**Metered eye-level prism finder for a 6 x 4.5 cm reflex camera**

**Who and why**
- For photographers who work hand-held and find the reversed waist-level picture slow.
- It shows the focusing screen upright and the right way round, and suggests a shutter time.

**Goals**
- Show at least 80% of each side of the 56 x 41.5 mm frame.
- Magnify at least 0.6 times with the 80 mm lens.
- Show which of the camera's 12 times (2 s to 1/1000 s) to use, with the eye at the finder. Measure from EV 4 to EV 15, over the frame or its middle.
- Correct exposure by 2 EV or more each way. Settings hold in a bag and change with 1 to 4 N at the thumb.
- Comes off without tools, at 2 to 7 N per control. No single push, up to 30 N, frees it.

**Limits**
- 350 g; 55 mm high.
- The front 20 mm stays below 35 mm, so that the lens scales can be read from above.
- Takes 30 g shocks, and lifting a 2 kg camera by the finder with a 2 g jerk.
- Keeps dust and stray light out of the view.
- 10,000 a year; factory cost under $120.

**Camera interface** (from the centre line, the finder's front face, and a plane 1.5 mm above the screen)
- Camera top 72 mm wide; its well takes a 55 mm wide rim, 2 to 59 mm back.
- Two front slots for tongues 5.4 mm wide and 0.8 mm thick, 48 mm between centres.
- Two side catches, 52.5 mm back, undersides 4.8 mm up.
- Three contacts 0.5 mm ahead of the front face, 11.8 mm up, at -27, -24.5 and +27 mm: 6 V, ground and data. 25 mA at most; 0.5 to 1 N each.
- The film back reaches 110 mm back and 6 mm up. The eyepiece must end behind it, to clear the nose.

The designer's answer:

**What the brief fixes**

Three demands pull against each other: a low front, an eyepiece more than 110 mm back, and a magnification of 0.6. Magnification is the camera lens's focal length over the eyepiece's, so the eyepiece may have at most 80 / 0.6 = 133 mm. The optical path from screen to eyepiece must be about as short.

The camera's weight gives the main load: 2 kg x 9.81 x 2 = 39 N, or about 10 N on each of two front tongues and two side catches.

**Folding the view under a low roof**

The usual answer is a roof pentaprism. For the least field, 80% of 41.5 mm or 33 mm long, it is 1.41 x 33 = 47 mm tall before its roof is added. On a seat 11 mm up that makes 58 mm, against a limit of 55. It also ends near y = 46, so even an eyepiece at y = 100 needs 54 mm of air behind it. The path is then 3.41 x 33 / 1.57 = 72 mm for the glass, plus 66 mm of air, and the magnification falls to 80 / 138 = 0.58.

I lay the path along the housing instead. Light enters the base, meets a silvered face sloping at 27.5 degrees, and runs back and down to the base. It arrives there at 55 degrees, beyond the critical angle, and is totally reflected. It climbs to a 90 degree roof, which swaps left and right, and a last face sends it out level. The picture is then upright and the right way round. The path is about 125 mm of glass, which counts as 125 / 1.57 = 80 mm, plus some 21 mm of air. A 112 mm doublet then places the picture about a metre from the eye and magnifies 80 / 112 = 0.71 times.

Separate mirrors would be lighter, but in air the same path counts in full: 80 / 146 = 0.55. Part of the base must also both admit and reflect light, which a mirror can't do. So the prism is glass, 204 g, bought as three convex blocks cemented together.

**Holding 204 g of glass**

The prism lies on a thin black mask on the frame's ledges, between low rails. A 1 mm stainless strap presses on its sloping shoulder through two rubber pads, 3 mm thick and squeezed 0.6 mm. I estimate 57 N per pad. The shoulder slopes at 42 degrees, so the pads push down with 2 x 57 x cos 42° = 85 N and forward with 76 N, onto two plastic bumpers. The glass weighs 2 N, so it should stay seated to about 38 g. Two more pads, one in each cover, catch its overhanging rear.

**A housing in three mouldings**

With 204 g gone to glass, 146 g remain for everything else. Cast aluminium has more than twice the density of plastic, and each casting would need trimming, machined seats and paint. Polycarbonate mouldings leave the tool black and finished, and the cost aim settles it. Walls are 1.5 mm. Screws of 1.7 mm form their own threads, so there are no inserts.

The base frame takes the camera's load and ends with the camera's well. The tail carries no camera load, so a separate cover closes it from below, and the frame's mould stays half as long. The top cover spans both. A lip and a half lap close the long seams to light and dust; the tail cover's front edge only butts against the frame.

**Hanging a camera on sheet metal**

A moulded tongue 5.4 x 0.8 mm would see 10 N x 3.7 mm / 0.58 mm³ = 64 MPa at its root, about the yield of polycarbonate. The tongues are therefore bent from the stainless bottom plate, which also frames the view and closes the latch channels. Its worst section runs through a front screw hole: 10 N x 9.9 mm / 0.76 mm³ = 130 MPa, counting 9 mm of width. The steel yields above 200.

**Releasing on purpose only**

Two steel slides carry the claws. Ramps push them in as the tail comes down, and springs return them under the catches. Two plain buttons would be simple, but a squeeze in a bag could press both. So the left button carries a ribbed slider whose stem faces a wall of the frame until it is pushed down. A long slot in that button lets its claw snap in while the button stays locked.

The latch springs have about 1.1 N/mm. They are compressed 3 mm at rest and 4.7 mm when pressed, giving 3.3 to 5.2 N.

**Contacts, meter and dials**

Sprung pins stand 1.5 mm out and are pressed back 1 mm. Their springs have 0.46 N/mm and 0.7 mm of preload, so each presses with 0.46 x 1.7 = 0.78 N.

EV 4 to 15 is a light ratio of 2,000 to 1, so photodiodes feed logarithmic amplifiers. They look into the prism beside the eyepiece: two for the average and one, behind a small lens, for the middle. Twelve lamps, one per shutter time, shine along the front edge of the view. Normally one is lit, which suits the small supply. The photodiodes, amplifiers and lamps aren't in the model yet, only their bare boards.

One dial has 13 settings half an EV apart, for 3 EV each way. The other has three modes. A sprung ball in 30 degree notches holds each setting.

**Processes at 10,000 a year**

- Housing, dials, buttons, contact block and eyepiece cell are injection moulded, with draft, cored sections and few slides.
- Plate, strap and wipers come from progressive dies, in one thickness each with open bends.
- Contact pins are turned and gilded. The mask and pads are cut on steel-rule dies, and the eyecup is compression moulded.
- Lenses, prism, balls and screws are bought.

**Order of assembly**

1. Load pins, springs and front board into the contact block; screw it behind the front wall.
2. Fit buttons, slides and springs; close them with the bottom plate.
3. Lay in mask and prism; screw down the padded strap.
4. Build dials, meter board and eyepiece into the top cover; plug in both harnesses.
5. Close the top cover, then the tail cover, with screws from below. Stretch on the eyecup and calibrate.

**Check against the brief**

- Frame shown: the window is 51 x 38 mm, 91% of each side, though the lamps' light guide overhangs its front edge by 1 mm. Nearly all of it should be visible with the pupil about 10 mm behind the eyecup; to be tested. Spectacle wearers will lose the edges; whether they too need 80% is still to be asked of the buyer, and would take a larger eyepiece.
- Magnification: met, 0.71.
- Shutter times: a lamp is planned for each of the 12; how well they read, and the time they show, are to be tested. Metering range: to be tested; below EV 5 the sensor currents are tiny and leakage may spoil them, so the error there must be worked out.
- Correction: met, 3 EV each way.
- Thumb force: about 3.1 N x tan 36° x 7 mm / 10.2 mm = 1.5 N; to be tested, as is holding in a bag.
- Release force: 3.3 to 5.2 N from the springs at the buttons, and about 2 to 3.6 N at the slider, which frees the latch at about 2.6 N; friction to be tested.
- Single push: at least one claw stays engaged. At 30 N the lock's edge bears 30 / 1.35 mm² = 22 MPa; to be tested. The slider frees the latch after 0.6 of its 1.5 mm, so a half-hearted slide is enough.
- Mass: met, about 300 g plus wires and board parts. Height: met, 49.2 mm. Front: met, 31 mm high at 20 mm back.
- Shock: to be tested, since it rests on the pad force, and a fifth less, as the rubber relaxes, leaves just 30 g. On the camera, 30 g on 300 g of finder is 88 N, over twice the lifting load; plate and claws have to be calculated for it.
- Lifting: the tongues and the plate round its front screws hold by calculation. The latch end, screw pull-out, and a long lens that loads the tongues more, are to be tested.
- Dust and light: to be tested, above all at the tail cover's plain front joint, a straight 0.1 mm gap that needs a lap. The ball pockets have no drain.
- Camera interface: missed at the front. In its middle and above the tongues the rim starts 0.7 mm back, not 2, and must be cut back unless the buyer confirms room. The claws have no play under the catches; a tolerance sum is due. The tail's underside is 8 mm up and the eyecup ends 129.5 mm back.
- Contact force: met, 0.78 N. Supply: an estimated 18 mA with every lamp lit; to be tested.
- Cost: not costed; the $120 needs quotes, the prism's first. Moulded housings, self-threading screws and rigid boards serve it.

design.py (build123d, millimetres) builds the pieces and their assembly, and ends with product, the parts list, where each made piece names the folder of its shop programs. Its other words: bodies: what moves as one, the first standing still; joins: how the copies of a body hold; joints: a tree, each at 0 in the pose drawn; after: joints that move first; holds_by: the pair that keeps a setting, or hand, or load; stops: copies that meet at the end of a range; followers: pushed along until they touch; springs: their two ends; cables: drawn only; order: each copy with the way it comes from, and how far; show: about six seconds of the product at work; part_of: the larger machine; yearly: how many are made in a year; spec: the ratings, loads, sizes and flows of such a product. Part 1 of 2:

FILE: design.py
"""Metered prism finder for a 6 x 4.5 cm reflex camera. The nose is at y = 0, the eyepiece in the tail."""
from math import atan2, cos, degrees, radians, sin, tan

from build123d import *


# Housing
HALF, WALL, DRAFT, BOSS_DRAFT = 36, 1.5, 0.5, 1
SKIRT_Z, SEAM_Z, TOP_Z, REVEAL = 3.8, 17, 44, 0.1
NOSE_Y, NOSE_Z, NOSE_R, BROW_Z, CREST_Y, EDGE_R = 1.4, 23.6, 2, 20, 53, 0.8
FACET, BACK_Y, BACK_LEAN = 15.5, 57.7, 7.5
TAIL_HALF, TAIL_TAPER, TAIL_DRAFT, TAIL_END, TAIL_R = 28.8, 3.2, 1.5, 123, 4
TAIL_Z, TAIL_SEAM_Z, KNEE_Z, TAIL_TOP_Y = 8, 18, 31, 118.5
STAGE_HALF, STAGE_Y, STAGE_TOP_Y, STAGE_Z, STAGE_LEAN = 23, 55.5, 65, 48.3, 18
NOTCH_Y, NOTCH_RAMP, NOTCH_DEEP, NOTCH_STEP, NOTCH_Z = (18, 41), 7, 2, 0.5, 8
RECESS_HALF, RECESS_Y, RECESS_Z = 30, 0.7, 6.1
LIP, LAP = 1, 0.8  # light traps in the seams
DECK_Z, SILL_Y, SILL_Z, BAY_Y = 10.75, 3.5, 7.6, 11.5

# Mount
PLATE_Z, PLATE_T = 1.4, 0.8
RIM_Z = PLATE_Z + PLATE_T
RIM_HALF, RIM_Y, TONGUE_HALF = 27.5, 2, 14.2
HOOK_X, HOOK_Y, HOOK_W, HOOK_L, HOOK_ANGLE, HOOK_R, HOOK_TIP_R = 24, 0.4, 5.4, 2.1, 8, 1.2, 0.6
FIELD_Y, FIELD_W, FIELD_L, RIM_END = 29.5, 51, 38, 59
WELL_HALF, WELL_END = RIM_HALF - WALL, FIELD_Y + FIELD_L / 2

# Screws, 1.7 mm thread-forming
PILOT, CLEAR, BOSS, LONG_BOSS, HEAD_H = 1.35, 1.9, 3.6, 4, 1.4
PLATE_SCREWS = [(s * 23, y) for y in (8.2, 57) for s in (-1, 1)]
COVER_SCREWS = [(s * 32.3, y) for y in (14.7, 44) for s in (-1, 1)]
TAIL_SCREWS = [(s * x, y) for x, y in ((22.5, 65), (19.5, 105)) for s in (-1, 1)]
METER_SCREWS = [(-18, 73.5), (18, 73.5), (0, 93.5)]
BLOCK_SCREWS = [(-9, 3.7), (9, 3.7)]
CELL_SCREWS = [(-20, 115.2), (20, 115.2)]
TOWER_Z, STUB_Z, TOWER_D = 33, 15.5, 5.6

# Contacts
PIN_X, PIN_Z, PIN_D, PIN_OUT, TIP_R, PORT_D = (-27, -24.5, 27), 11.8, 1.2, 1.5, 0.5, 3.5
PIN_STROKE, PIN_TRAVEL = 1, 1.6  # pressed in by the camera, and to the stop, which lies past flush
COLLAR_D, COLLAR_Y, COLLAR_L, STEM_D = 1.7, 1.9, 0.6, 0.9
BLOCK_Y, BLOCK_H, BLOCK_T, BOARD_SCREW_X, BUMPER_X, BUMPER_D = 7.2, 4.4, 1.2, 19, 14, 3.2
BLOCK_Z = PIN_Z - BLOCK_H / 2

# Latches, greased; x counts outward from the middle
LATCH_Y, BUTTON_W, BUTTON_Z, BUTTON_H, BUTTON_X = 52.5, 7.6, 6, 7, 38.7
CAP_T, RIBS, RIB_PITCH, RIB_W, RIB_L = 0.8, 7, 1, 0.5, 5
LATCH_TRAVEL, SAFETY_TRAVEL, PLAY = 1.7, 1.5, 0.1
SLIDE_T, CLAW, CLAW_Z, CLAW_RAMP, SLIDE_Z, FINGER_X, HEEL_X = 1, 1.3, 4.8, 30, 5.8, (23.5, 25.5), (14.5, 17)
SHANK_X, SHANK_W, SHANK_H, POST_X, POST_Z = 20.8, 4, 3, (30.4, 31.9), 11.5
STEM_W, STEM_H, PEG_X, PEG_D, SPRING_X, SPRING_Z = 3, 1.5, 33.9, 1.7, 4, 7.4
BUTTON_TOP, BUTTON_BACK, FACE_X = BUTTON_Z + BUTTON_H, RIM_HALF + PLAY + LATCH_TRAVEL, BUTTON_X - CAP_T - PLAY
GATE_X, GATE_GAP, GATE_LAP = 24.8, 0.1, 0.6  # the wall that bars the safety stem
SLIDER_TOP = BUTTON_TOP + 2 * PLAY
STEM_Z = SLIDER_TOP - STEM_H
SEAT_Z, FACE_T = BUTTON_Z + 1.1, 1.1

# Dials; their clicks and wipers are greased
DIAL_X, DIAL_Y, DIAL_D, DIAL_Z, DIAL_H, TEETH, TOOTH = 12.2, 87, 20.4, 45.2, 4, 56, 0.4
DISH_D, DISH_DEEP, TICK_W, TICK_DEEP = 8, 1.3, 0.5, 0.2
EV_CLICKS, EV_STEP, MODE_CLICKS, MODE_STEP = 13, 15, 3, 20  # 3 EV each way in halves; average, auto, spot
HUB_D, HUB_Z, KEY_X, KEY_D = 7, 43, 2.75, 1
CLICK_R, CLICK_FLANK, BALL_D, POCKET_Z = 7, 30, 2, 41
RETAINER_D, RETAINER_T, BEARING_D, BEARING_Z, LUG_W, RING_W = 9.2, 0.8, 9.4, 46.4, 1.6, 1.2
WIPER_T, TRACK_R, ARM_W, ARM_L, ARM_TIP, ARM_BEND_R = 0.15, (4.7, 7.2), 1, 4.2, 1, 0.6
DIALS = [(-DIAL_X, EV_CLICKS, EV_STEP), (DIAL_X, MODE_CLICKS, MODE_STEP)]
CLICK_HALF = CLICK_R * tan(radians(MODE_STEP / 2))  # the flanks of two notches meet in a crest
CLICK_DEEP = CLICK_HALF * tan(radians(CLICK_FLANK))
BALL_Z = DIAL_Z + CLICK_DEEP - BALL_D / 2 / cos(radians(CLICK_FLANK))
WIPER_Z, LAND_Z = HUB_Z - RETAINER_T - WIPER_T, 40
WIPER_FALL = degrees(atan2(WIPER_Z - LAND_Z + 0.08, ARM_L))

# Optics, for a screen 1.5 below z = 0 and a pupil 16 behind the lens
MASK_T, MASK_HALF, MASK_Y, LEDGE_X, PRISM_Y, EXIT_Y, EYE_Z = 0.25, 23, (16.5, 47), 23.3, 10, 112, 17.5
MIRROR_Z, MIRROR_ANGLE, RIDGE_AT, RIDGE_ANGLE, PRISM_TOP = 30.4, 27.5, (94.5, 35), -10, 38.2
BASE_END, FOLD_AT, FOLD_Y, HIP_Y, HIP_ANGLE = 74.5, 102, 89.2, 76.5, 30
PRISM_HALF, TAPER_Y, ROOF_HALF, RAIL_Y, RAIL_H = 24.5, 46, 16, (50.5, 56), 2.5
LENS_W, LENS_H, LENS_R, LENS_T, LENS_Y, LENS_SEAT = 16, 12, 1.5, 3.5, 119.3, 0.4
CELL_Y, CELL_END, CELL_WING = 113, 126.5, 18.2
CUP_Y, CUP_END, CUP_W, CUP_H, BARB_W, BARB_L, BARB_H = TAIL_END + 0.3, 129.5, 30, 24, 6, 1.6, 0.6
LAMP_Z, GUIDE_Y, GUIDE_Z, GUIDE_HALF = 5.4, (9.2, 11.5), (4.7, 6.8), 20.3
PRISM_Z, FOLD_ANGLE = DECK_Z + MASK_T, RIDGE_ANGLE + MIRROR_ANGLE - 45
APEX_Y = FIELD_Y + (PRISM_TOP - MIRROR_Z) / tan(radians(MIRROR_ANGLE))
FOLD_Z = EYE_Z + (FOLD_Y - FOLD_AT) * tan(radians(FOLD_ANGLE))
HIP_Z = RIDGE_AT[1] + (HIP_Y - RIDGE_AT[0]) * tan(radians(RIDGE_ANGLE))

# Light sensors beside the eyepiece; heights count from its axis
SENSOR_X, SENSOR_Y, AVERAGE_Z, SPOT_Z, CHAMBER_D = 12, 118.8, 1.4, -3.2, 3.6
SPOT_D, SPOT_T, SPOT_STOP, SPOT_AT = 3, 1.5, 2.4, (11.45, -3.15)  # its lens stands off the chip's axis, so that it looks at the middle of the screen
AVERAGES = [(s * SENSOR_X, AVERAGE_Z) for s in (-1, 1)]  # each sees the middle and one half
SENSOR_SCREWS = [(s * 16.3, (AVERAGE_Z + SPOT_Z) / 2) for s in (-1, 1)]

# The prism's clamp and pads. Each plane lies on a ground face of the glass, in the middle of its pads
CLAMP_T, BAND_W, LEG_X, FOOT_X, FOOT_Y, CLAMP_Z = 1, 13, 25, 33.2, (27.5, 41.5), 16
PAD_X, PAD_W, PAD_L, PAD_T, PAD_SQUEEZE, BUFFER_SQUEEZE, RIB_T = 19.5, 5, 12, 3, 0.6, 0.35, 1
CLAMP_SCREWS = [(s * 30, y) for s in (-1, 1) for y in (FOOT_Y[0] + 3, FOOT_Y[1] - 3)]
SHOULDER = Plane(Pos(0, APEX_Y, PRISM_TOP) * Rot(-degrees(atan2(PRISM_TOP - PRISM_Z, BASE_END - APEX_Y)), 0, 0) * Pos(0, 8, 0))
HIP = Plane(Pos(0, HIP_Y, HIP_Z) * Rot(HIP_ANGLE, 0, 0) * Pos(0, -12, 0))
BELLY = Plane(Pos(0, BASE_END, PRISM_Z) * Rot(180 + degrees(atan2(FOLD_Z - PRISM_Z, FOLD_Y - BASE_END)), 0, 0) * Pos(0, -14, 0))

# Springs: outside, wire, active coils, free and fitted length
PIN_SPRING = (1.6, 0.2, 11, 5.4, BLOCK_Y - COLLAR_Y - COLLAR_L)
LATCH_SPRING = (3, 0.4, 13, 13.5, HEEL_X[0] - SPRING_X)
SAFETY_SPRING = (2.6, 0.3, 6, 6.4, STEM_Z - SEAT_Z)
CLICK_SPRING = (1.9, 0.25, 4.5, 3.8, BALL_Z - BALL_D / 2 - POCKET_Z)

BOARD_T, METER_Y, METER_HALF = 0.8, (70.5, 101.5), 22.5
METER_Z = LAND_Z - BOARD_T
FRONT_Z, FRONT_HALF = (4, 10, 21), (20.5, 29.3)
SENSOR_BOARD_Z, SENSOR_BOARD_HALF = (-6, 16.5), 19
SENSOR_NETS = ["AVERAGE", "SPOT", "LOW", "HIGH", "GND", "+3V3"]
WIRE_NETS = [*SENSOR_NETS, "EV", "MODE"]
WIRES = [(25.3 + 2.2 * (k % 2), 14.2 + 1.8 * (k // 2)) for k in range(len(WIRE_NETS))]  # x and z of their holes
SENSOR_WIRES = [(8 + 1.1 * k, 10.6 + 2.4 * (k % 2)) for k in range(len(SENSOR_NETS))]
SOCKET_X, SOCKET_Z, SOCKET_PITCH = 9.5, METER_Z - 1.6, 1  # JST SH


def slope(angle):
    return tan(radians(angle))


def level(z):
    return Plane.XY.offset(z)


def across(y):
    """The upright plane at y, facing the nose."""
    return Plane.XZ.offset(-y)


def span(x0, x1, y0, y1, mode=Mode.ADD):
    with Locations(((x0 + x1) / 2, (y0 + y1) / 2)):
        Rectangle(abs(x1 - x0), abs(y1 - y0), mode=mode)


def pair(x0, x1, y0, y1, mode=Mode.ADD):
    span(x0, x1, y0, y1, mode)
    span(-x1, -x0, y0, y1, mode)


def outline(*points, mode=Mode.ADD):
    add(Face(Wire.make_polygon(points)), mode=mode)


def discs(places, d, mode=Mode.ADD):
    with Locations(*places):
        Circle(d / 2, mode=mode)


def settings(clicks, step):
    return [(k - (clicks - 1) / 2) * step for k in range(clicks)]


def back(inset=0):
    """The leaning rear face of the wide front body; it faces the tail."""
    return Plane((0, BACK_Y, SEAM_Z), (1, 0, 0), (0, cos(radians(BACK_LEAN)), sin(radians(BACK_LEAN)))).offset(-inset)


def side_view(inset):
    """Nose, slope, top and tail end, inset from the outside."""
    brow = ((BROW_Z - SEAM_Z) * slope(TAIL_DRAFT), BROW_Z)
    with BuildSketch(Plane.YZ) as view:
        outline((-SEAM_Z * slope(TAIL_DRAFT), 0), (TAIL_END + TAIL_SEAM_Z * slope(TAIL_DRAFT), 0),
                (TAIL_END - (KNEE_Z - TAIL_SEAM_Z) * slope(TAIL_DRAFT), KNEE_Z), (TAIL_TOP_Y, TOP_Z), (CREST_Y, TOP_Z), (NOSE_Y, NOSE_Z), brow)
        if inset:
            offset(amount=-inset, kind=Kind.INTERSECTION)
        else:
            for at, r in (((NOSE_Y, NOSE_Z), NOSE_R), ((CREST_Y, TOP_Z), NOSE_R), (brow, 16), ((TAIL_END, KNEE_Z), 20)):
                fillet(view.vertices().sort_by_distance((*at, 0))[0], r)
    return extrude(view.sketch, HALF + 1, both=True, mode=Mode.PRIVATE)


def tail_plan(inset):
    half = lambda y: TAIL_HALF - inset - (y - BACK_Y) * slope(TAIL_TAPER)
    front, end = CREST_Y - 5, TAIL_END - inset
    outline((-half(front), front), (half(front), front), (half(end), end), (-half(end), end))


def hood(inset=0):
    """The wide front body above the seam."""
    profile, foot = side_view(inset), HALF - inset / cos(radians(FACET))
    with BuildPart() as body:
        with BuildSketch(across(-1)):
            Trapezoid(2 * foot, TOP_Z - SEAM_Z + 1, 90 - FACET, align=(Align.CENTER, Align.MIN))
        add(extrude(amount=-(BACK_Y + 2), mode=Mode.PRIVATE).moved(Pos(0, 0, SEAM_Z)))
        add(profile, mode=Mode.INTERSECT)
        if not inset:
            facets = body.faces().filter_by(lambda f: abs(f.normal_at().X) > 0.9)
            fillet([e for f in facets for e in f.edges() if SEAM_Z + 1 < e.center().Z and e.center().Y < BACK_Y], EDGE_R)
        split(bisect_by=back(inset), keep=Keep.BOTTOM)
    return body.part


def tail_top(inset=0):
    profile = side_view(inset)
    with BuildPart() as body:
        with BuildSketch(level(TAIL_SEAM_Z)):
            tail_plan(inset)
        extrude(amount=TOP_Z, taper=TAIL_DRAFT)
        add(profile, mode=Mode.INTERSECT)
        corners = body.edges().filter_by(lambda e: e.center().Y > TAIL_TOP_Y - 3 and abs(e.center().X) > 20 and (e @ 0 - e @ 1).Z ** 2 > 0.01)
        fillet(corners, TAIL_R - inset)
        if not inset:
            split(bisect_by=back(), keep=Keep.TOP)
            fillet(body.faces().sort_by(Axis.Z)[-1].edges().filter_by(lambda e: e.center().Y > BACK_Y), EDGE_R * 1.5)
    return body.part


def tail_pan(inset=0):
    with BuildPart() as body:
        with BuildSketch(level(TAIL_SEAM_Z)) as plan:
            tail_plan(inset)
            fillet(plan.vertices().group_by(Axis.Y)[-1], TAIL_R - inset)
        extrude(amount=TAIL_Z + inset - TAIL_SEAM_Z, taper=TAIL_DRAFT)
        fillet(body.edges().group_by(Axis.Z)[0].filter_by(lambda e: e.center().Y > BACK_Y), TAIL_R - 0.5 - inset)
    return body.part


def stage(inset=0):
    """The raised platform of the dials, which follows them round at the rear."""
    half = STAGE_HALF - inset + WALL * slope(STAGE_LEAN)
    ramp = Plane((0, STAGE_Y, TOP_Z), (1, 0, 0), (0, TOP_Z - STAGE_Z, STAGE_TOP_Y - STAGE_Y))
    with BuildPart() as body:
        with BuildSketch(level(TOP_Z - WALL)) as plan:
            span(-half, half, CREST_Y - 2, DIAL_Y + half - DIAL_X)
            fillet(plan.vertices().group_by(Axis.Y)[-1], half - DIAL_X)
        extrude(amount=STAGE_Z - inset - TOP_Z + WALL, taper=STAGE_LEAN)
        split(bisect_by=ramp.offset(-inset), keep=Keep.BOTTOM)
        if not inset:
            fillet(body.edges().filter_by(lambda e: e.center().Z > TOP_Z - 1 and e.center().Y < STAGE_TOP_Y + 1), 0.5)
            split(bisect_by=level(TOP_Z - 0.5))
    return body.part


def lens_section(grow=0, mode=Mode.ADD):
    RectangleRounded(LENS_W + 2 * grow, LENS_H + 2 * grow, LENS_R + grow, mode=mode)


def eyepiece_section(grow=0):
    lens_section(WALL + grow)


def eyepiece_port():
    """The opening that the two covers share."""
    with BuildSketch(across(TAIL_END + 1)) as port:
        with Locations((0, EYE_Z)):
            eyepiece_section(PLAY)
    return extrude(port.sketch, 5, mode=Mode.PRIVATE)


def buffer_seat(face, half, wall_z):
    """A cross rib and three short ribs, which reach from a cover's wall to the back of a pad on that face of the prism."""
    seat = face.offset(PAD_T - BUFFER_SQUEEZE)
    y, z, reach = seat.origin.Y, seat.origin.Z - 3 * seat.z_dir.Z / abs(seat.z_dir.Z), PAD_W / 2 * abs(seat.z_dir.Z)
    with BuildPart() as ribs:
        with BuildSketch(level(z)):
            span(-half, half, y - RIB_T / 2, y + RIB_T / 2)
            with Locations((0, y)), GridLocations(PAD_L / 2 - RIB_T, 0, 3, 1):
                Rectangle(RIB_T, 2 * reach)
        extrude(amount=wall_z - z, taper=-DRAFT)
        split(bisect_by=seat)
    return ribs.part


def make_top_cover():
    centres = [(x, DIAL_Y) for x, _, _ in DIALS]
    balls = [(x, DIAL_Y - CLICK_R) for x, _, _ in DIALS]
    floor, lip, post_y = DIAL_Z - 2 * PLAY, HALF - WALL - PLAY, (LATCH_Y + STEM_W / 2 + 0.3, LATCH_Y + BUTTON_W / 2)
    mid_wall = hood(0.5) + tail_top(0.5) + stage(0.5) + Box(2 * HALF, 2 * BACK_Y, 2 * SEAM_Z)
    with BuildPart() as cover:
        add([hood(), tail_top(), stage()])
        with BuildSketch(level(SEAM_Z)):
            span(LIP - lip, lip - LIP, HALF - lip + LIP, 2 * BACK_Y)
        inside_lip = extrude(amount=TOP_Z, taper=BOSS_DRAFT, mode=Mode.PRIVATE)
        add([hood(WALL) & inside_lip, tail_top(WALL), stage(WALL)], mode=Mode.SUBTRACT)
        with BuildSketch(level(SEAM_Z)):
            tail_plan(2 * PLAY)
        extrude(amount=TAIL_SEAM_Z - SEAM_Z, mode=Mode.SUBTRACT)
        # Lip inside the frame and half lap over the tail cover
        with BuildSketch(level(SEAM_Z)):
            span(-lip, lip, HALF - lip, BACK_Y - 2 * WALL)
            span(LIP - lip, lip - LIP, HALF - lip + LIP, BACK_Y, Mode.SUBTRACT)
        extrude(amount=-LIP)
        with BuildSketch(level(TAIL_SEAM_Z)) as lap:
            tail_plan(WALL / 2)
            fillet(lap.vertices().group_by(Axis.Y)[-1], TAIL_R - WALL / 2)
            span(-HALF, HALF, 0, BACK_Y + 1, Mode.SUBTRACT)
        extrude(amount=LAP, mode=Mode.SUBTRACT)
        add(eyepiece_port(), mode=Mode.SUBTRACT)
        # Seat of the prism's upper buffer, and screw bosses
        add(buffer_seat(HIP, PAD_L / 2, STAGE_Z) & mid_wall)
        for places, d, z, depth in ((COVER_SCREWS, LONG_BOSS, STUB_Z, 8.5), (TAIL_SCREWS + CELL_SCREWS, LONG_BOSS, TOWER_Z, 9), (METER_SCREWS, BOSS, LAND_Z, 6.5)):
            with BuildSketch(level(z)):
                discs(places, d)
            add(extrude(amount=STAGE_Z - z, taper=-BOSS_DRAFT, mode=Mode.PRIVATE) & mid_wall)
            with BuildSketch(level(z)):
                discs(places, PILOT)
            extrude(amount=depth, taper=DRAFT, mode=Mode.SUBTRACT)
        # Post that stops the lock button on its way out, and the fin that carries it
        with BuildSketch(level(POST_Z)):
            span(-POST_X[1], -POST_X[0], *post_y)
        post = extrude(amount=WALL + 1, mode=Mode.PRIVATE)
        add(post.chamfer(0.4, None, post.edges().group_by(Axis.Z)[0]))
        with BuildSketch(level(SLIDER_TOP + 0.3)):
            span(0.4 - lip, -POST_X[0], *post_y)
        add(extrude(amount=TOP_Z - SLIDER_TOP, taper=-DRAFT, mode=Mode.PRIVATE) & mid_wall)
        # Dial wells
        with BuildSketch(level(HUB_Z + 0.4)):
            discs(centres, DIAL_D + 2.8)
        add(extrude(amount=DIAL_H, taper=-BOSS_DRAFT, mode=Mode.PRIVATE) & stage(0.5))
        with BuildSketch(level(floor)):
            discs(centres, DIAL_D + 0.6)
        extrude(amount=DIAL_H, taper=-BOSS_DRAFT, mode=Mode.SUBTRACT)
        # Bearings, ball pockets and end stops
        with BuildSketch(level(HUB_Z)):
            discs(centres, BEARING_D)
        extrude(amount=BEARING_Z - HUB_Z, taper=DRAFT)
        with BuildSketch(level(POCKET_Z - 0.8)):
            discs(balls, BALL_D + 2.2)
        extrude(amount=3.5, taper=-BOSS_DRAFT)
        with BuildSketch(level(floor)):
            for x, clicks, step in DIALS:
                for s in (-1, 1):
                    with Locations(Pos(x, DIAL_Y) * Rot(0, 0, -s * settings(clicks, step)[-1])):
                        span(s * LUG_W / 2, s * (LUG_W / 2 + 2.5), HUB_D / 2 - 1, CLICK_R)
            discs(centres, 2 * (CLICK_R - RING_W / 2 - 0.3), Mode.INTERSECT)
        extrude(amount=BEARING_Z - floor)
        with BuildSketch(level(HUB_Z)):
            discs(centres, HUB_D + 3 * PLAY)
        extrude(amount=DIAL_H, mode=Mode.SUBTRACT)
        with BuildSketch(level(POCKET_Z)):
            discs(balls, BALL_D + PLAY)
        extrude(amount=floor - POCKET_Z, mode=Mode.SUBTRACT)
        # Index between the dials
        with BuildSketch(level(STAGE_Z)):
            span(-1.3, 1.3, DIAL_Y - TICK_W, DIAL_Y + TICK_W)
        extrude(amount=-TICK_DEEP, mode=Mode.SUBTRACT)
    return cover.part


def make_tail_cover():
    pan, room = tail_pan(), tail_pan(WALL)
    with BuildPart() as cover:
        add(pan)
        split(bisect_by=level(TAIL_SEAM_Z - REVEAL), keep=Keep.BOTTOM)
        # Half lap, towers and the cradle under the prism
        with BuildSketch(level(TAIL_SEAM_Z - REVEAL)) as lap:
            tail_plan(WALL / 2 + PLAY)
            fillet(lap.vertices().group_by(Axis.Y)[-1], TAIL_R - WALL / 2)
            span(-HALF, HALF, 0, BACK_Y + 1.2, Mode.SUBTRACT)
        extrude(amount=LAP)
        add(room + extrude(room.faces().sort_by(Axis.Z)[-1], LAP, mode=Mode.PRIVATE), mode=Mode.SUBTRACT)
        split(bisect_by=back(-PLAY), keep=Keep.TOP)
        with BuildSketch(level(TOWER_Z)):
            discs(TAIL_SCREWS, TOWER_D)
        extrude(amount=TAIL_Z + 1 - TOWER_Z, taper=-DRAFT)
        add(buffer_seat(BELLY, TAIL_HALF, TAIL_Z) & tail_pan(WALL - 0.3))
        with BuildSketch(level(TOWER_Z - WALL)):
            discs(TAIL_SCREWS, BOSS)
        extrude(amount=-TOWER_Z, taper=-DRAFT, mode=Mode.SUBTRACT)
        with BuildSketch(level(TOWER_Z)):
            discs(TAIL_SCREWS, CLEAR)
        extrude(amount=-WALL, mode=Mode.SUBTRACT)
        add(eyepiece_port(), mode=Mode.SUBTRACT)
    return cover.part

def rim_plan():
    """The rim that enters the camera; the bottom plate has the same outline."""
    span(-RIM_HALF, RIM_HALF, RIM_Y, RIM_END)
    span(-TONGUE_HALF, TONGUE_HALF, RECESS_Y, RIM_Y)
    pair(HOOK_X - HOOK_W / 2, HOOK_X + HOOK_W / 2, RECESS_Y, RIM_Y)


def notch_plan(grow=0):
    """The two side notches, which end in a ramp at the rear."""
    (y0, y1), x = NOTCH_Y, HALF - grow
    ramp, deep = x - NOTCH_DEEP, x - NOTCH_DEEP - NOTCH_STEP
    for s in (-1, 1):
        points = [(HALF + 2, y0 - grow), (deep, y0 - grow), (deep, y1 - NOTCH_RAMP + grow), (ramp, y1 - NOTCH_RAMP + grow), (x, y1), (HALF + 2, y1)]
        outline(*[(s * u, y) for u, y in points][::-s])


def port_plan(d):
    """The oval round the twin contacts and the round at the single one."""
    SlotCenterPoint(((PIN_X[0] + PIN_X[1]) / 2, 0), (PIN_X[1], 0), d)
    discs([(PIN_X[2], 0)], d)


def pin_ports():
    with BuildPart() as ports:
        with BuildSketch(across(WALL + 0.3).shift_origin((0, WALL + 0.3, PIN_Z))):
            port_plan(PORT_D)
        extrude(amount=20)
    return ports.part


def button_port():
    """The way of a button through the skirt, of its shank through the rim, and the pocket for the safety stem."""
    with BuildPart() as port:
        with BuildSketch(Plane.YZ.offset(HALF - WALL - 0.3)):
            span(LATCH_Y - BUTTON_W / 2 - PLAY, LATCH_Y + BUTTON_W / 2 + PLAY, BUTTON_Z, SLIDER_TOP)
        extrude(amount=20)
        with BuildSketch(Plane.YZ.offset(WELL_HALF - 0.3)):
            span(LATCH_Y - SHANK_W / 2 - PLAY, LATCH_Y + SHANK_W / 2 + PLAY, BUTTON_Z, SLIDER_TOP - GATE_LAP)
        extrude(amount=20)
    return port.part


def prism_side(y, gap=0):
    """A point beside the glass, where it narrows toward the tail."""
    return PRISM_HALF + gap - (y - TAPER_Y) * (PRISM_HALF - ROOF_HALF) / (BASE_END - TAPER_Y), y


def make_base_frame():
    inner, under, rear = HALF - WALL, DECK_Z - WALL, BACK_Y - 1.1
    slot = (LATCH_Y - SLIDE_T / 2 - 1.5 * PLAY, LATCH_Y + SLIDE_T / 2 + 1.5 * PLAY)
    with BuildPart() as frame:
        with BuildSketch(level(SEAM_Z)):
            span(-HALF, HALF, 0, RIM_END + 2)
        extrude(amount=SKIRT_Z - SEAM_Z, taper=-DRAFT)
        split(bisect_by=back(), keep=Keep.BOTTOM)
        fillet(frame.edges().filter_by(lambda e: SKIRT_Z + 1 < e.center().Z < SEAM_Z - 1), EDGE_R)
        chamfer(frame.faces().sort_by(Axis.Z)[-1].edges(), 2 * REVEAL)
        # Side notches, stepped front and rim
        with BuildSketch(level(SKIRT_Z)):
            notch_plan()
        extrude(amount=NOTCH_Z - SKIRT_Z, taper=DRAFT, mode=Mode.SUBTRACT)
        with BuildSketch(level(SKIRT_Z)):
            span(-RECESS_HALF, RECESS_HALF, -1, RECESS_Y)
            pair(TONGUE_HALF, HOOK_X - HOOK_W / 2, 0, RIM_Y)
        extrude(amount=RECESS_Z - SKIRT_Z, taper=BOSS_DRAFT, mode=Mode.SUBTRACT)
        with BuildSketch(level(SKIRT_Z)):
            rim_plan()
        extrude(amount=RIM_Z - SKIRT_Z, taper=BOSS_DRAFT)
        # From above: prism deck, contact bay, button bays and light well
        with BuildSketch(level(SEAM_Z)):
            span(-inner, inner, WALL, rear)
            span(-PRISM_HALF - 0.5, PRISM_HALF + 0.5, WELL_END, RIM_END + 2)
            pair(GATE_X, RIM_HALF, WELL_END + 1, RIM_END, Mode.SUBTRACT)
        extrude(amount=DECK_Z - SEAM_Z, taper=DRAFT, mode=Mode.SUBTRACT)
        with BuildSketch(level(DECK_Z)):
            span(0.06 - inner, inner - 0.06, WALL + 0.06, BAY_Y)
        extrude(amount=SILL_Z - DECK_Z, taper=DRAFT, mode=Mode.SUBTRACT)
        with BuildSketch(level(DECK_Z)):
            pair(RIM_HALF + 0.06, inner - 0.06, WELL_END, rear - 0.06)
        extrude(amount=BUTTON_Z - DECK_Z, taper=DRAFT, mode=Mode.SUBTRACT)
        with BuildSketch(level(DECK_Z)):
            span(-WELL_HALF, WELL_HALF, SILL_Y, BAY_Y)
            span(-LEDGE_X, LEDGE_X, SILL_Y, WELL_END)
        extrude(amount=RIM_Z + WALL - DECK_Z, taper=DRAFT, mode=Mode.SUBTRACT)
        with BuildSketch(level(RIM_Z)):
            span(0.1 - WELL_HALF, WELL_HALF - 0.1, WELL_END - FIELD_L, WELL_END - 0.1)
        extrude(amount=WALL, mode=Mode.SUBTRACT)
        # From below: coring, the latch gallery and the openings for the camera's catches
        with BuildSketch(level(RIM_Z + WALL)):
            pair(LEDGE_X - 0.3, WELL_HALF - 0.1, BAY_Y - 0.3, WELL_END - 0.1)
        extrude(amount=under - RIM_Z - WALL, taper=DRAFT, mode=Mode.SUBTRACT)
        with BuildSketch(level(SKIRT_Z)):
            pair(RIM_HALF, inner, BAY_Y + 1.2, WELL_END - WALL)
            with BuildSketch(mode=Mode.SUBTRACT):
                notch_plan(1.2)
        extrude(amount=under - SKIRT_Z, taper=DRAFT, mode=Mode.SUBTRACT)
        with BuildSketch(level(SKIRT_Z)):
            pair(RIM_HALF, inner, RIM_Y, BAY_Y)
            pair(RIM_HALF, RIM_HALF + 4, LATCH_Y - SHANK_W / 2, LATCH_Y + SHANK_W / 2)
        extrude(amount=BUTTON_Z - SKIRT_Z, taper=BOSS_DRAFT, mode=Mode.SUBTRACT)
        with BuildSketch(level(RIM_Z)):
            span(-WELL_HALF, WELL_HALF, WELL_END + WALL, rear + 0.4)
            pair(HEEL_X[1] + PLAY / 2, HEEL_X[1] + WALL, WELL_END, RIM_END, Mode.SUBTRACT)
            pair(SPRING_X - WALL, SPRING_X - PLAY / 2, WELL_END, RIM_END, Mode.SUBTRACT)
            for s in (-1, 1):
                pair(SPRING_X - 1, SPRING_X + 3, LATCH_Y + s * 1.65, LATCH_Y + s * 2.85, Mode.SUBTRACT)
            discs(PLATE_SCREWS, BOSS, Mode.SUBTRACT)
        extrude(amount=under - RIM_Z, taper=DRAFT, mode=Mode.SUBTRACT)
        with BuildSketch(level(RIM_Z)):
            pair(HEEL_X[1] - 1, RIM_HALF + 1, *slot)
        extrude(amount=BUTTON_Z - RIM_Z, taper=DRAFT, mode=Mode.SUBTRACT)
        # Bosses, ribs under the clamp's heels, rails beside and behind the prism, and screw holes
        for places, d, z0, z1 in ((PLATE_SCREWS[:2], BOSS, RIM_Z + 1, SILL_Z + 0.8), (BLOCK_SCREWS, BOSS, RIM_Z + 1, BLOCK_Z),
                                  (CLAMP_SCREWS, LONG_BOSS, DECK_Z, CLAMP_Z), (COVER_SCREWS, TOWER_D, DECK_Z, STUB_Z)):
            with BuildSketch(level(z1)):
                discs(places, d)
            extrude(amount=z0 - z1, taper=-BOSS_DRAFT)
        with BuildSketch(level(CLAMP_Z)):
            for x, y in CLAMP_SCREWS[2:]:
                pair(x, FOOT_X, y - 0.6, y + 0.6)
        extrude(amount=DECK_Z - CLAMP_Z, taper=-DRAFT)
        with BuildSketch(level(DECK_Z)):
            outline(prism_side(RAIL_Y[0], PLAY), (GATE_X + 0.3, RAIL_Y[0]), (GATE_X + 0.3, RAIL_Y[1]), prism_side(RAIL_Y[1], PLAY))
            span(PRISM_HALF + PLAY, PRISM_HALF + WALL, BAY_Y + 0.5, MASK_Y[0] - 2 * PLAY)
            mirror(about=Plane.YZ)
        extrude(amount=RAIL_H)
        for places, z, d, depth in ((PLATE_SCREWS, RIM_Z, PILOT, 5), (BLOCK_SCREWS, BLOCK_Z, PILOT, -5),
                                    (CLAMP_SCREWS, CLAMP_Z, PILOT, -6.1), (COVER_SCREWS, under, BOSS, STUB_Z - DECK_Z), (COVER_SCREWS, STUB_Z, CLEAR, -WALL)):
            with BuildSketch(level(z)):
                discs(places, d)
            extrude(amount=depth, taper=0.6, mode=Mode.SUBTRACT)
        add([pin_ports(), button_port(), mirror(button_port(), Plane.YZ, mode=Mode.PRIVATE)], mode=Mode.SUBTRACT)
    return frame.part


def bent_strip(points, radius, thickness, x, width):
    """A strip along the middle line (y, z), with that inside radius."""
    with BuildPart() as strip:
        with BuildLine(Plane.YZ.offset(x)) as path:
            FilletPolyline(*points, radius=radius + thickness / 2)
        with BuildSketch(Plane(path.line @ 0, (1, 0, 0), path.line % 0)):
            Rectangle(width, thickness)
        sweep()
    return strip.part


def make_bottom_plate():
    mid = PLATE_T / 2
    path = [(RIM_Y, mid), (HOOK_Y, mid), (HOOK_Y - HOOK_L * cos(radians(HOOK_ANGLE)), mid - HOOK_L * sin(radians(HOOK_ANGLE)))]
    with BuildPart() as plate:
        with BuildSketch() as blank:
            rim_plan()
            chamfer(blank.vertices().group_by(Axis.Y)[-1], 1)
            with Locations((0, FIELD_Y)):
                RectangleRounded(FIELD_W, FIELD_L, 1, mode=Mode.SUBTRACT)
            discs(PLATE_SCREWS, CLEAR, Mode.SUBTRACT)
        extrude(amount=PLATE_T)
        for s in (-1, 1):
            hook = bent_strip(path, HOOK_R, PLATE_T, s * HOOK_X, HOOK_W)
            add(hook.fillet(HOOK_TIP_R, hook.faces().sort_by(Axis.Y)[0].edges().sort_by(SortBy.LENGTH)[:2]))
    return plate.part


def make_contact_block():
    """Its two bumpers pass through the board and stop the prism against the front wall."""
    face, screws = BLOCK_Y - BLOCK_T, [(s * BOARD_SCREW_X, 0) for s in (-1, 1)]
    pins, bumpers = [(x, 0) for x in PIN_X], [(s * BUMPER_X, 0) for s in (-1, 1)]
    with BuildPart() as block:
        with BuildSketch(across(BLOCK_Y)):
            SlotCenterToCenter(PIN_X[2] - PIN_X[0], BLOCK_H)
        extrude(amount=BLOCK_T)
        with BuildSketch(across(BLOCK_Y)):
            discs(bumpers, BUMPER_D)
        extrude(amount=BLOCK_Y - PRISM_Y, taper=DRAFT)
        with BuildSketch(across(face)):
            port_plan(BLOCK_H - 0.4)
            discs(screws, BOSS)
            discs(bumpers, BUMPER_D)
            for x, _ in BLOCK_SCREWS:
                span(x - 2.5, x + 2.5, -BLOCK_H / 2, BLOCK_T - BLOCK_H / 2)
        extrude(amount=face - WALL - PLAY, taper=DRAFT)
        with BuildSketch(across(WALL + PLAY)):
            port_plan(PORT_D - 2 * PLAY)
        extrude(amount=WALL - 2 * PLAY)
        for places, d, depth in ((pins, PIN_D + 2 * PLAY, BLOCK_Y), (pins, COLLAR_D + 2 * PLAY, BLOCK_Y - COLLAR_Y), (screws, PILOT, BLOCK_Y)):
            with BuildSketch(across(BLOCK_Y)):
                discs(places, d)
            extrude(amount=depth, mode=Mode.SUBTRACT)
        with BuildSketch():
            discs(BLOCK_SCREWS, CLEAR)
        extrude(amount=-BLOCK_H, mode=Mode.SUBTRACT)
    return block.part


def make_contact_pin():
    tip, end = COLLAR_Y + PIN_OUT, COLLAR_Y + PIN_TRAVEL - BLOCK_Y
    with BuildPart() as pin:
        with BuildSketch(Plane.XZ) as half:
            outline((0, end), (STEM_D / 2, end), (STEM_D / 2, -COLLAR_L), (COLLAR_D / 2, -COLLAR_L), (COLLAR_D / 2, 0), (PIN_D / 2, 0), (PIN_D / 2, tip), (0, tip))
            fillet(half.vertices().sort_by_distance((PIN_D / 2, tip, 0))[0], TIP_R)
        revolve(axis=Axis.Z)
    return pin.part


def make_latch_slide():
    """The claw's steep ramp rides over the camera's catch; the finger stands in the button; the heel is the stop."""
    low, tip, top = RIM_Z + PLAY / 2, RIM_HALF + CLAW, DECK_Z - WALL - 2 * PLAY
    with BuildPart() as slide:
        with BuildSketch() as blank:
            outline((HEEL_X[0], low), (RIM_HALF, low), (tip, low + CLAW / slope(CLAW_RAMP)), (tip, CLAW_Z), (FINGER_X[1], CLAW_Z), (FINGER_X[1], top),
                    (FINGER_X[0], top), (FINGER_X[0], SLIDE_Z), (HEEL_X[1], SLIDE_Z), (HEEL_X[1], top), (HEEL_X[0], top))
            span(SPRING_X + 3.5, HEEL_X[0], SPRING_Z - 0.9, SPRING_Z + 0.9)
            fillet(blank.vertices(), 0.2)
        extrude(amount=SLIDE_T / 2, both=True)
    return slide.part


def button_body(face, lost_motion=PLAY):
    """The block that the finger presses, and the shank whose slot takes the slide's finger."""
    with BuildPart() as body:
        with BuildSketch(level(BUTTON_Z)) as plan:
            span(BUTTON_BACK, face, -BUTTON_W / 2, BUTTON_W / 2)
            fillet(plan.vertices(), 0.3)
        extrude(amount=BUTTON_H, taper=DRAFT)
        with BuildSketch(level(BUTTON_Z)):
            span(SHANK_X, BUTTON_BACK + 1, -SHANK_W / 2, SHANK_W / 2)
            span(FINGER_X[0] - PLAY / 2 - lost_motion, FINGER_X[1] + PLAY / 2, -SLIDE_T / 2 - PLAY, SLIDE_T / 2 + PLAY, Mode.SUBTRACT)
        extrude(amount=SHANK_H)
    return body.part


def make_release_button():
    with BuildPart() as button:
        add(button_body(BUTTON_X))
        with BuildSketch(level(BUTTON_Z)):
            span(BUTTON_BACK + FACE_T, BUTTON_X - FACE_T, FACE_T - BUTTON_W / 2, BUTTON_W / 2 - FACE_T)
        extrude(amount=BUTTON_H - FACE_T, taper=DRAFT, mode=Mode.SUBTRACT)
    return button.part


def make_lock_button():
    """Its long slot lets the claw snap onto the camera while the button stays locked."""
    with BuildPart() as button:
        add(button_body(FACE_X, LATCH_TRAVEL))
        # Spring room, guides for the safety slider and the notch for the cover's post
        for x0, x1, half, z in ((PEG_X - 1.7, FACE_X - FACE_T, BUTTON_W / 2 - 1, SEAT_Z), (PEG_X, BUTTON_X, 1.2, SEAT_Z),
                                (RIM_HALF, PEG_X, STEM_W / 2 + PLAY, STEM_Z - SAFETY_TRAVEL - PLAY)):
            with BuildSketch(level(z)):
                span(x0, x1, -half, half)
            extrude(amount=BUTTON_H, taper=-DRAFT, mode=Mode.SUBTRACT)
        with BuildSketch(level(POST_Z - 2 * PLAY)):
            span(POST_X[0] - PLAY / 2, POST_X[1] + LATCH_TRAVEL + 3 * PLAY, -BUTTON_W, 0)
        extrude(amount=BUTTON_H, mode=Mode.SUBTRACT)
        with BuildSketch(level(SEAT_Z)):
            discs([(PEG_X, 0)], PEG_D)
        extrude(amount=1)
    return button.part


def make_safety_slider():
    """At rest its stem faces a wall of the frame; slid down, the stem enters a pocket in that wall."""
    top, foot, head = SLIDER_TOP, SEAT_Z + SAFETY_TRAVEL, FACE_X - FACE_T - PLAY
    with BuildPart() as slider:
        with BuildSketch(Plane.XZ) as cap:
            span(BUTTON_X - CAP_T, BUTTON_X, top - BUTTON_H, top)
            fillet(cap.vertices().group_by(Axis.X)[-1], 0.3)
        extrude(amount=BUTTON_W / 2, both=True, taper=DRAFT)
        with BuildSketch(across(BUTTON_W / 2 - 0.2)):
            with Locations((BUTTON_X - PLAY / 2, top - BUTTON_H / 2)), GridLocations(0, RIB_PITCH, 1, RIBS):
                Circle(RIB_W / 2)
        extrude(amount=RIB_L)
        # Neck, head, stem and spring peg
        for x0, x1, z, width in ((head, FACE_X + 2 * PLAY, foot, 2.2), (head - 1, head, foot, BUTTON_W - 2.3), (RIM_HALF + GATE_GAP, head, STEM_Z, STEM_W)):
            with BuildSketch(Plane.XZ):
                span(x0, x1, z, top)
            extrude(amount=width / 2, both=True)
        chamfer(slider.faces().sort_by(Axis.X)[0].edges().sort_by(Axis.Z)[-1], 0.15)
        with BuildSketch(level(STEM_Z)):
            discs([(PEG_X, 0)], PEG_D)
        extrude(amount=-1)
    return slider.part


def dial(clicks, step, index, dish):
    """A toothed dial. Its ticks stand round the direction of the index, its click notches toward the nose."""
    r, roof = DIAL_D / 2, DIAL_H - 1.3
    with BuildPart() as knob:
        with BuildSketch():
            outline(*[Vector(r - TOOTH * (k % 2), 0).rotate(Axis.Z, k * 180 / TEETH) for k in range(2 * TEETH)])
        with BuildSketch(level(DIAL_H)):
            outline(*[Vector(r - TOOTH * (k % 2) - DIAL_H * slope(2 * DRAFT), 0).rotate(Axis.Z, k * 180 / TEETH) for k in range(2 * TEETH)])
        loft(ruled=True)
        with BuildSketch(Plane.XZ):
            outline((r - 0.7, DIAL_H), (r + 0.3, DIAL_H - 0.8), (r + 0.3, DIAL_H))
            # Coring inside and outside the click ring
            for r0, r1, z in ((0, DISH_D / 2 + 1.2, roof - dish), (DISH_D / 2 + 1.2, CLICK_R - RING_W / 2, roof), (CLICK_R + RING_W / 2, r - 1.5, roof)):
                span(r0, r1, 0, z)
            if dish:
                span(0, DISH_D / 2, DIAL_H - dish, DIAL_H)
        revolve(axis=Axis.Z, mode=Mode.SUBTRACT)
        with BuildSketch(level(DIAL_H)):
            for k, angle in enumerate(settings(clicks, step)):
                length = 1.2 if clicks == EV_CLICKS and k % 2 else 2.2
                with PolarLocations(r - 1 - length / 2, 1, index + angle):
                    Rectangle(length, TICK_W)
        extrude(amount=-TICK_DEEP, mode=Mode.SUBTRACT)
        # Click notches
        with BuildSketch(*[Plane.XZ.rotated((0, 0, angle)).offset(CLICK_R - 1) for angle in settings(clicks, step)]):
            outline((-CLICK_HALF, 0), (CLICK_HALF, 0), (0, CLICK_DEEP))
        extrude(amount=2, mode=Mode.SUBTRACT)
        # Stop lug, hub, keys for the wiper and screw hole
        with BuildSketch():
            span(-LUG_W / 2, LUG_W / 2, BEARING_D / 2 + 2 * PLAY, CLICK_R)
        extrude(amount=roof)
        with BuildSketch(level(HUB_Z - DIAL_Z)):
            Circle(HUB_D / 2)
        extrude(amount=DIAL_Z + roof - dish - HUB_Z, taper=-0.6)
        with BuildSketch(level(HUB_Z - DIAL_Z)):
            discs([(-KEY_X, 0), (KEY_X, 0)], KEY_D)
        extrude(amount=-RETAINER_T - WIPER_T)
        with BuildSketch(level(HUB_Z - DIAL_Z)):
            Circle(PILOT / 2)
        extrude(amount=4.1, mode=Mode.SUBTRACT)
    return knob.part


def make_compensation_dial():
    return dial(EV_CLICKS, EV_STEP, 0, DISH_DEEP)


def make_mode_dial():
    return dial(MODE_CLICKS, MODE_STEP, 180, 0)


def hub_holes():
    Circle(CLEAR / 2, mode=Mode.SUBTRACT)
    discs([(0, -KEY_X), (0, KEY_X)], KEY_D + 2 * PLAY, Mode.SUBTRACT)


def make_dial_retainer():
    with BuildPart() as retainer:
        with BuildSketch():
            Circle(RETAINER_D / 2)
            hub_holes()
        extrude(amount=RETAINER_T)
    return retainer.part


def wiper_web():
    """The flat part of the wiper: the hub, a neck that is cut back to pass the ball's pocket, and the bar that carries both arms."""
    r, bar = HUB_D / 2 + 0.1, -ARM_L - 1.5
    Circle(r)
    outline((0, 0), (0, -r), (r - 1, bar), (r, bar), (r, 0))
    span(r, TRACK_R[1] + ARM_W / 2, bar, bar + 1)


def make_wiper():
    mid, knee = WIPER_T / 2, WIPER_T / 2 - ARM_L * slope(WIPER_FALL)
    path = [(-ARM_L - 1, mid), (-ARM_L, mid), (0, knee), (ARM_TIP, knee + ARM_TIP * slope(WIPER_FALL))]
    with BuildPart() as wiper:
        with BuildSketch():
            wiper_web()
            hub_holes()
        extrude(amount=WIPER_T)
        add([bent_strip(path, ARM_BEND_R, WIPER_T, r, ARM_W) for r in TRACK_R])
    return wiper.part


def make_prism():
    """Three convex blocks, cemented in the planes of SHOULDER and BELLY; the roof is polished after the rear two are joined.
    Light meets the slope, the base, the 90 degree roof and the last fold, and leaves level."""
    with BuildPart() as prism:
        with BuildSketch(Plane.YZ):
            outline((BASE_END, PRISM_Z), (FOLD_Y, FOLD_Z), (EXIT_Y, FOLD_Z + (EXIT_Y - FOLD_Y) * slope(FOLD_ANGLE)), (EXIT_Y, PRISM_TOP), (APEX_Y, PRISM_TOP))
        extrude(amount=ROOF_HALF, both=True)
        split(bisect_by=HIP, keep=Keep.BOTTOM)
        for s in (-1, 1):
            split(bisect_by=Plane((0, *RIDGE_AT), z_dir=(s, -sin(radians(RIDGE_ANGLE)), cos(radians(RIDGE_ANGLE)))), keep=Keep.BOTTOM)
        with BuildSketch(Plane.YZ):
            outline((PRISM_Y, PRISM_Z), (BASE_END, PRISM_Z), (APEX_Y, PRISM_TOP), (PRISM_Y, MIRROR_Z + (PRISM_Y - FIELD_Y) * slope(MIRROR_ANGLE)))
        extrude(amount=PRISM_HALF, both=True)
        with BuildSketch():
            outline(prism_side(PRISM_Y), (PRISM_HALF + 20, BASE_END), prism_side(BASE_END))
            mirror(about=Plane.YZ)
        extrude(amount=TOP_Z, mode=Mode.SUBTRACT)
    return prism.part


def make_field_mask():
    (y0, y1), side = MASK_Y, MASK_HALF + 3.2
    half = [(MASK_HALF - 0.8, y1), (MASK_HALF, y1 - 0.8), (MASK_HALF, y0), (side, y0), (side, y1 + 0.6),
            prism_side(RAIL_Y[0] - PLAY, -PLAY), prism_side(RAIL_Y[1], -PLAY)]
    with BuildPart() as mask:
        with BuildSketch():
            outline(*half, *[(-x, y) for x, y in half[::-1]])
        extrude(amount=MASK_T)
    return mask.part

def clamp_leg():
    """The corners (y, z) of a leg between its two bends: at the band, front and rear; at the foot, rear and front."""
    band = [SHOULDER.from_local_coords((0, s * BAND_W / 2, PAD_T - PAD_SQUEEZE - CLAMP_T)) for s in (-1, 1)]
    return [(p.Y, p.Z) for p in band] + [(y, CLAMP_Z + 2 * CLAMP_T) for y in FOOT_Y[::-1]]


def elbow(x, y, way):
    """A quarter bend of the clamp about (x, y), with an inside radius of one thickness."""
    with BuildSketch() as bend:
        discs([(x, y)], 4 * CLAMP_T)
        discs([(x, y)], 2 * CLAMP_T, Mode.SUBTRACT)
        span(x, x + way * 3 * CLAMP_T, y, y + way * 3 * CLAMP_T, Mode.INTERSECT)
    return bend.sketch


def make_prism_clamp():
    """A strap over the prism's centre of mass. It presses the glass down on its ledges and forward on its bumpers."""
    t, gap = CLAMP_T, PAD_T - PAD_SQUEEZE
    with BuildPart() as clamp:
        with BuildSketch(across(FOOT_Y[0])):
            add(elbow(LEG_X + 2 * t, CLAMP_Z + 2 * t, -1))
            span(LEG_X + 2 * t, FOOT_X, CLAMP_Z, CLAMP_Z + t)
        extrude(amount=FOOT_Y[0] - FOOT_Y[1])
        fillet(clamp.edges().filter_by(Axis.Z).group_by(Axis.X)[-1], t)
        with BuildSketch(level(CLAMP_Z)):
            discs(CLAMP_SCREWS, CLEAR)
        extrude(amount=t, mode=Mode.SUBTRACT)
        with BuildSketch(Plane.YZ.offset(LEG_X)):
            outline(*clamp_leg()[::-1])
        extrude(amount=t)
        with BuildSketch(Plane(SHOULDER.origin, (1, 0, 0), -SHOULDER.y_dir)):
            add(elbow(LEG_X - t, gap - t, 1))
            span(0, LEG_X - t, gap, gap + t)
        extrude(amount=BAND_W / 2, both=True)
        mirror(about=Plane.YZ)
    return clamp.part


def make_prism_pad():
    with BuildPart() as pad:
        with BuildSketch():
            RectangleRounded(PAD_W, PAD_L, 0.5)
        extrude(amount=PAD_T)
    return pad.part


def make_light_guide():
    """Its 45 degree face mirrors the lamps up into the prism, along the front edge of the field."""
    (y0, y1), (z0, z1), mirror_h = GUIDE_Y, GUIDE_Z, 1.8
    with BuildPart() as guide:
        with BuildSketch(Plane.YZ):
            outline((y0, z0), (y1 - mirror_h, z0), (y1, z0 + mirror_h), (y1, z1), (y0, z1))
        extrude(amount=GUIDE_HALF, both=True)
        with BuildSketch(level(z0)):
            pair(GUIDE_HALF - 1.6, GUIDE_HALF, BLOCK_Y + BOARD_T, y0)
        extrude(amount=z1 - z0)
    return guide.part


def barbs(grow=0):
    """The two barbs on the barrel that keep the eyecup."""
    foot, crest = LENS_H / 2 + WALL - 0.5, LENS_H / 2 + WALL - PLAY + BARB_H + grow
    with BuildPart() as both:
        with BuildSketch(Plane.YZ):
            outline((CELL_END - BARB_L - grow, foot), (CELL_END, foot), (CELL_END, crest - BARB_H), (CELL_END - BARB_L + 0.6, crest), (CELL_END - BARB_L - grow, crest))
            mirror(about=Plane.XZ)
        extrude(amount=BARB_W / 2 + grow, both=True)
    return both.part


def make_eyepiece_cell():
    """The barrel of the eyepiece, with the dark chambers of the sensors at its sides and two lugs that hang it in the top cover."""
    lug, rim, (screw_x, screw_z) = TOWER_Z - EYE_Z, CHAMBER_D / 2 + 1.1, SENSOR_SCREWS[1]
    with BuildPart() as cell:
        with BuildSketch(across(CELL_Y)):
            span(-CELL_WING, CELL_WING, -LENS_H / 2 - WALL, lug)
        extrude(amount=-WALL)
        with BuildSketch(across(CELL_Y + WALL)):
            eyepiece_section()
        extrude(amount=CELL_Y + WALL - CELL_END, taper=DRAFT)
        add(barbs())
        with BuildSketch(across(CELL_Y + WALL)):
            outline((LENS_W / 2, SPOT_Z - rim), (SENSOR_X + 1.6, SPOT_Z - rim), (CELL_WING, screw_z - 1.2), (CELL_WING, screw_z + 1.2),
                    (SENSOR_X + 1.6, AVERAGE_Z + rim), (LENS_W / 2, AVERAGE_Z + rim))
            mirror(about=Plane.YZ)
        extrude(amount=CELL_Y + WALL - SENSOR_Y, taper=DRAFT)
        with BuildSketch(across(CELL_Y)):
            pair(CELL_WING - 3, CELL_SCREWS[1][0] + 2.5, lug - WALL, lug)
        extrude(amount=2 * (CELL_Y - CELL_SCREWS[1][1]))
        with BuildSketch(level(lug)):
            discs(CELL_SCREWS, CLEAR)
        extrude(amount=-WALL, mode=Mode.SUBTRACT)
        # Tunnel and seat of the lens
        for grow, y in ((-LENS_SEAT, CELL_Y), (PLAY, CELL_END)):
            with BuildSketch(across(LENS_Y)):
                lens_section(grow)
            extrude(amount=LENS_Y - y, taper=-DRAFT, mode=Mode.SUBTRACT)
        # Chambers and screw holes; the far side is cored like the spot sensor's, whose lens has a seat and a stop
        for places, d, y in ((AVERAGES, CHAMBER_D, CELL_Y), (SENSOR_SCREWS, PILOT, CELL_Y), ([(x, SPOT_Z) for x, _ in AVERAGES], CHAMBER_D, CELL_Y + SPOT_T + 1)):
            with BuildSketch(across(SENSOR_Y)):
                discs(places, d)
            extrude(amount=SENSOR_Y - y, taper=0.6, mode=Mode.SUBTRACT)
        for d, depth in ((SPOT_D + PLAY, SPOT_T), (SPOT_STOP, SPOT_T + 1)):
            with BuildSketch(across(CELL_Y)):
                discs([SPOT_AT], d)
            extrude(amount=-depth, mode=Mode.SUBTRACT)
    return cell.part


def make_eyecup():
    grip, wall = -0.4, 2
    with BuildPart() as cup:
        with BuildSketch(across(CUP_Y)):
            eyepiece_section(grip + wall)
        extrude(amount=CUP_Y - CELL_END)
        for inset, y, mode in ((0, CELL_END, Mode.ADD), (wall, CELL_END + 1.2, Mode.SUBTRACT)):
            with BuildSketch(across(y)):
                eyepiece_section(grip + wall - inset / 2)
            with BuildSketch(across(CUP_END)):
                RectangleRounded(CUP_W - 2 * inset, CUP_H - 2 * inset, 8 - inset)
            loft(ruled=True, mode=mode)
        with BuildSketch(across(CUP_Y)):
            eyepiece_section(grip)
        extrude(amount=CUP_Y - CELL_END, mode=Mode.SUBTRACT)
        add(barbs(PLAY), mode=Mode.SUBTRACT)
        with BuildSketch(across(CUP_Y)):
            lens_section(0.3)
        extrude(amount=CUP_Y - CUP_END, mode=Mode.SUBTRACT)
    return cup.part


def convex(r, thickness, sag):
    """A round lens with its flat face on z = 0."""
    with BuildPart() as lens:
        with BuildSketch(Plane.XZ):
            with BuildLine():
                crown = TangentArc((0, thickness), (r, thickness - sag), tangent=(1, 0))
                Polyline(crown @ 1, (r, 0), (0, 0), crown @ 0)
            make_face()
        revolve(axis=Axis.Z)
    return lens.part


def make_eyepiece_lens():
    """Cemented doublet, f 112, edged to a rectangle; the crown faces the eye."""
    with BuildPart() as lens:
        with BuildSketch():
            lens_section()
        extrude(amount=LENS_T + 1)
        add(convex(LENS_W / 2 + 2, LENS_T, 0.9), mode=Mode.INTERSECT)
    return lens.part


def make_spot_lens():
    """It images a patch of 10 mm in the middle of the screen on the spot sensor's chip of 0.5 mm."""
    return convex(SPOT_D / 2, SPOT_T, 0.3)


def make_sensor_board():
    """Seen from its parts side; it stands astride the barrel."""
    with BuildPart() as board:
        with BuildSketch() as blank:
            span(-SENSOR_BOARD_HALF, SENSOR_BOARD_HALF, *SENSOR_BOARD_Z)
            Rectangle(LENS_W + 2 * (WALL + 2 * PLAY), LENS_H + 2 * (WALL + 2 * PLAY), mode=Mode.SUBTRACT)
            fillet(blank.vertices(), 1)
            discs(SENSOR_SCREWS, CLEAR, Mode.SUBTRACT)
        extrude(amount=BOARD_T)
    return board.part


def make_front_board():
    """Seen from its parts side, y is minus the height."""
    with BuildPart() as board:
        with BuildSketch() as blank:
            span(-FRONT_HALF[0], FRONT_HALF[0], -FRONT_Z[1], -FRONT_Z[0])
            span(-FRONT_HALF[1], FRONT_HALF[1], -FRONT_Z[2], -FRONT_Z[1])
            fillet(blank.vertices(), 1)
            discs([(s * BOARD_SCREW_X, -PIN_Z) for s in (-1, 1)], CLEAR, Mode.SUBTRACT)
            discs([(s * BUMPER_X, -PIN_Z) for s in (-1, 1)], BUMPER_D + 3 * PLAY, Mode.SUBTRACT)
        extrude(amount=BOARD_T)
    return board.part


def make_meter_board():
    with BuildPart() as board:
        with BuildSketch() as blank:
            span(-METER_HALF, METER_HALF, *METER_Y)
            fillet(blank.vertices(), 1)
            discs(METER_SCREWS, CLEAR, Mode.SUBTRACT)
        extrude(amount=BOARD_T)
    return board.part


def make_spring(outer, wire, coils, free, fitted):
    with BuildPart() as spring:
        with BuildSketch():
            Circle(outer / 2)
            Circle(outer / 2 - wire, mode=Mode.SUBTRACT)
        extrude(amount=fitted)
    return spring.part


def make_screw(length):
    with BuildPart() as screw:
        with BuildSketch(Plane.XZ):
            outline((0, -length), (0.15, -length), (0.85, 1.4 - length), (0.85, 0), (1.6, 0), (1.6, 0.8), (1.1, HEAD_H), (0, HEAD_H))
        revolve(axis=Axis.Z)
        with BuildSketch(level(HEAD_H)):
            Rectangle(1.7, 0.4)
            Rectangle(0.4, 1.7)
        extrude(amount=-0.8, mode=Mode.SUBTRACT)
    return screw.part


SIDES = (-1, 1)
UP, DOWN, NOSE, TAIL = [0, 0, 1], [0, 0, -1], [0, -1, 0], [0, 1, 0]
FORWARD, REARWARD, FLIP = Rot(90, 0, 0), Rot(-90, 0, 0), Rot(180, 0, 0)
LEFT, RIGHT = Pos(0, LATCH_Y) * Rot(0, 0, 180), Pos(0, LATCH_Y)

if __name__ == "__main__":
    pin, slide, retainer, wiper, pad = make_contact_pin(), make_latch_slide(), make_dial_retainer(), make_wiper(), make_prism_pad()
    screw, short_screw, long_screw, ball = make_screw(5), make_screw(4.5), make_screw(6.5), Sphere(BALL_D / 2)
    pin_spring, latch_spring, click_spring = make_spring(*PIN_SPRING), make_spring(*LATCH_SPRING), make_spring(*CLICK_SPRING)
    assembly = Compound(children=[
        Location() * make_base_frame(),  # Base frame-1
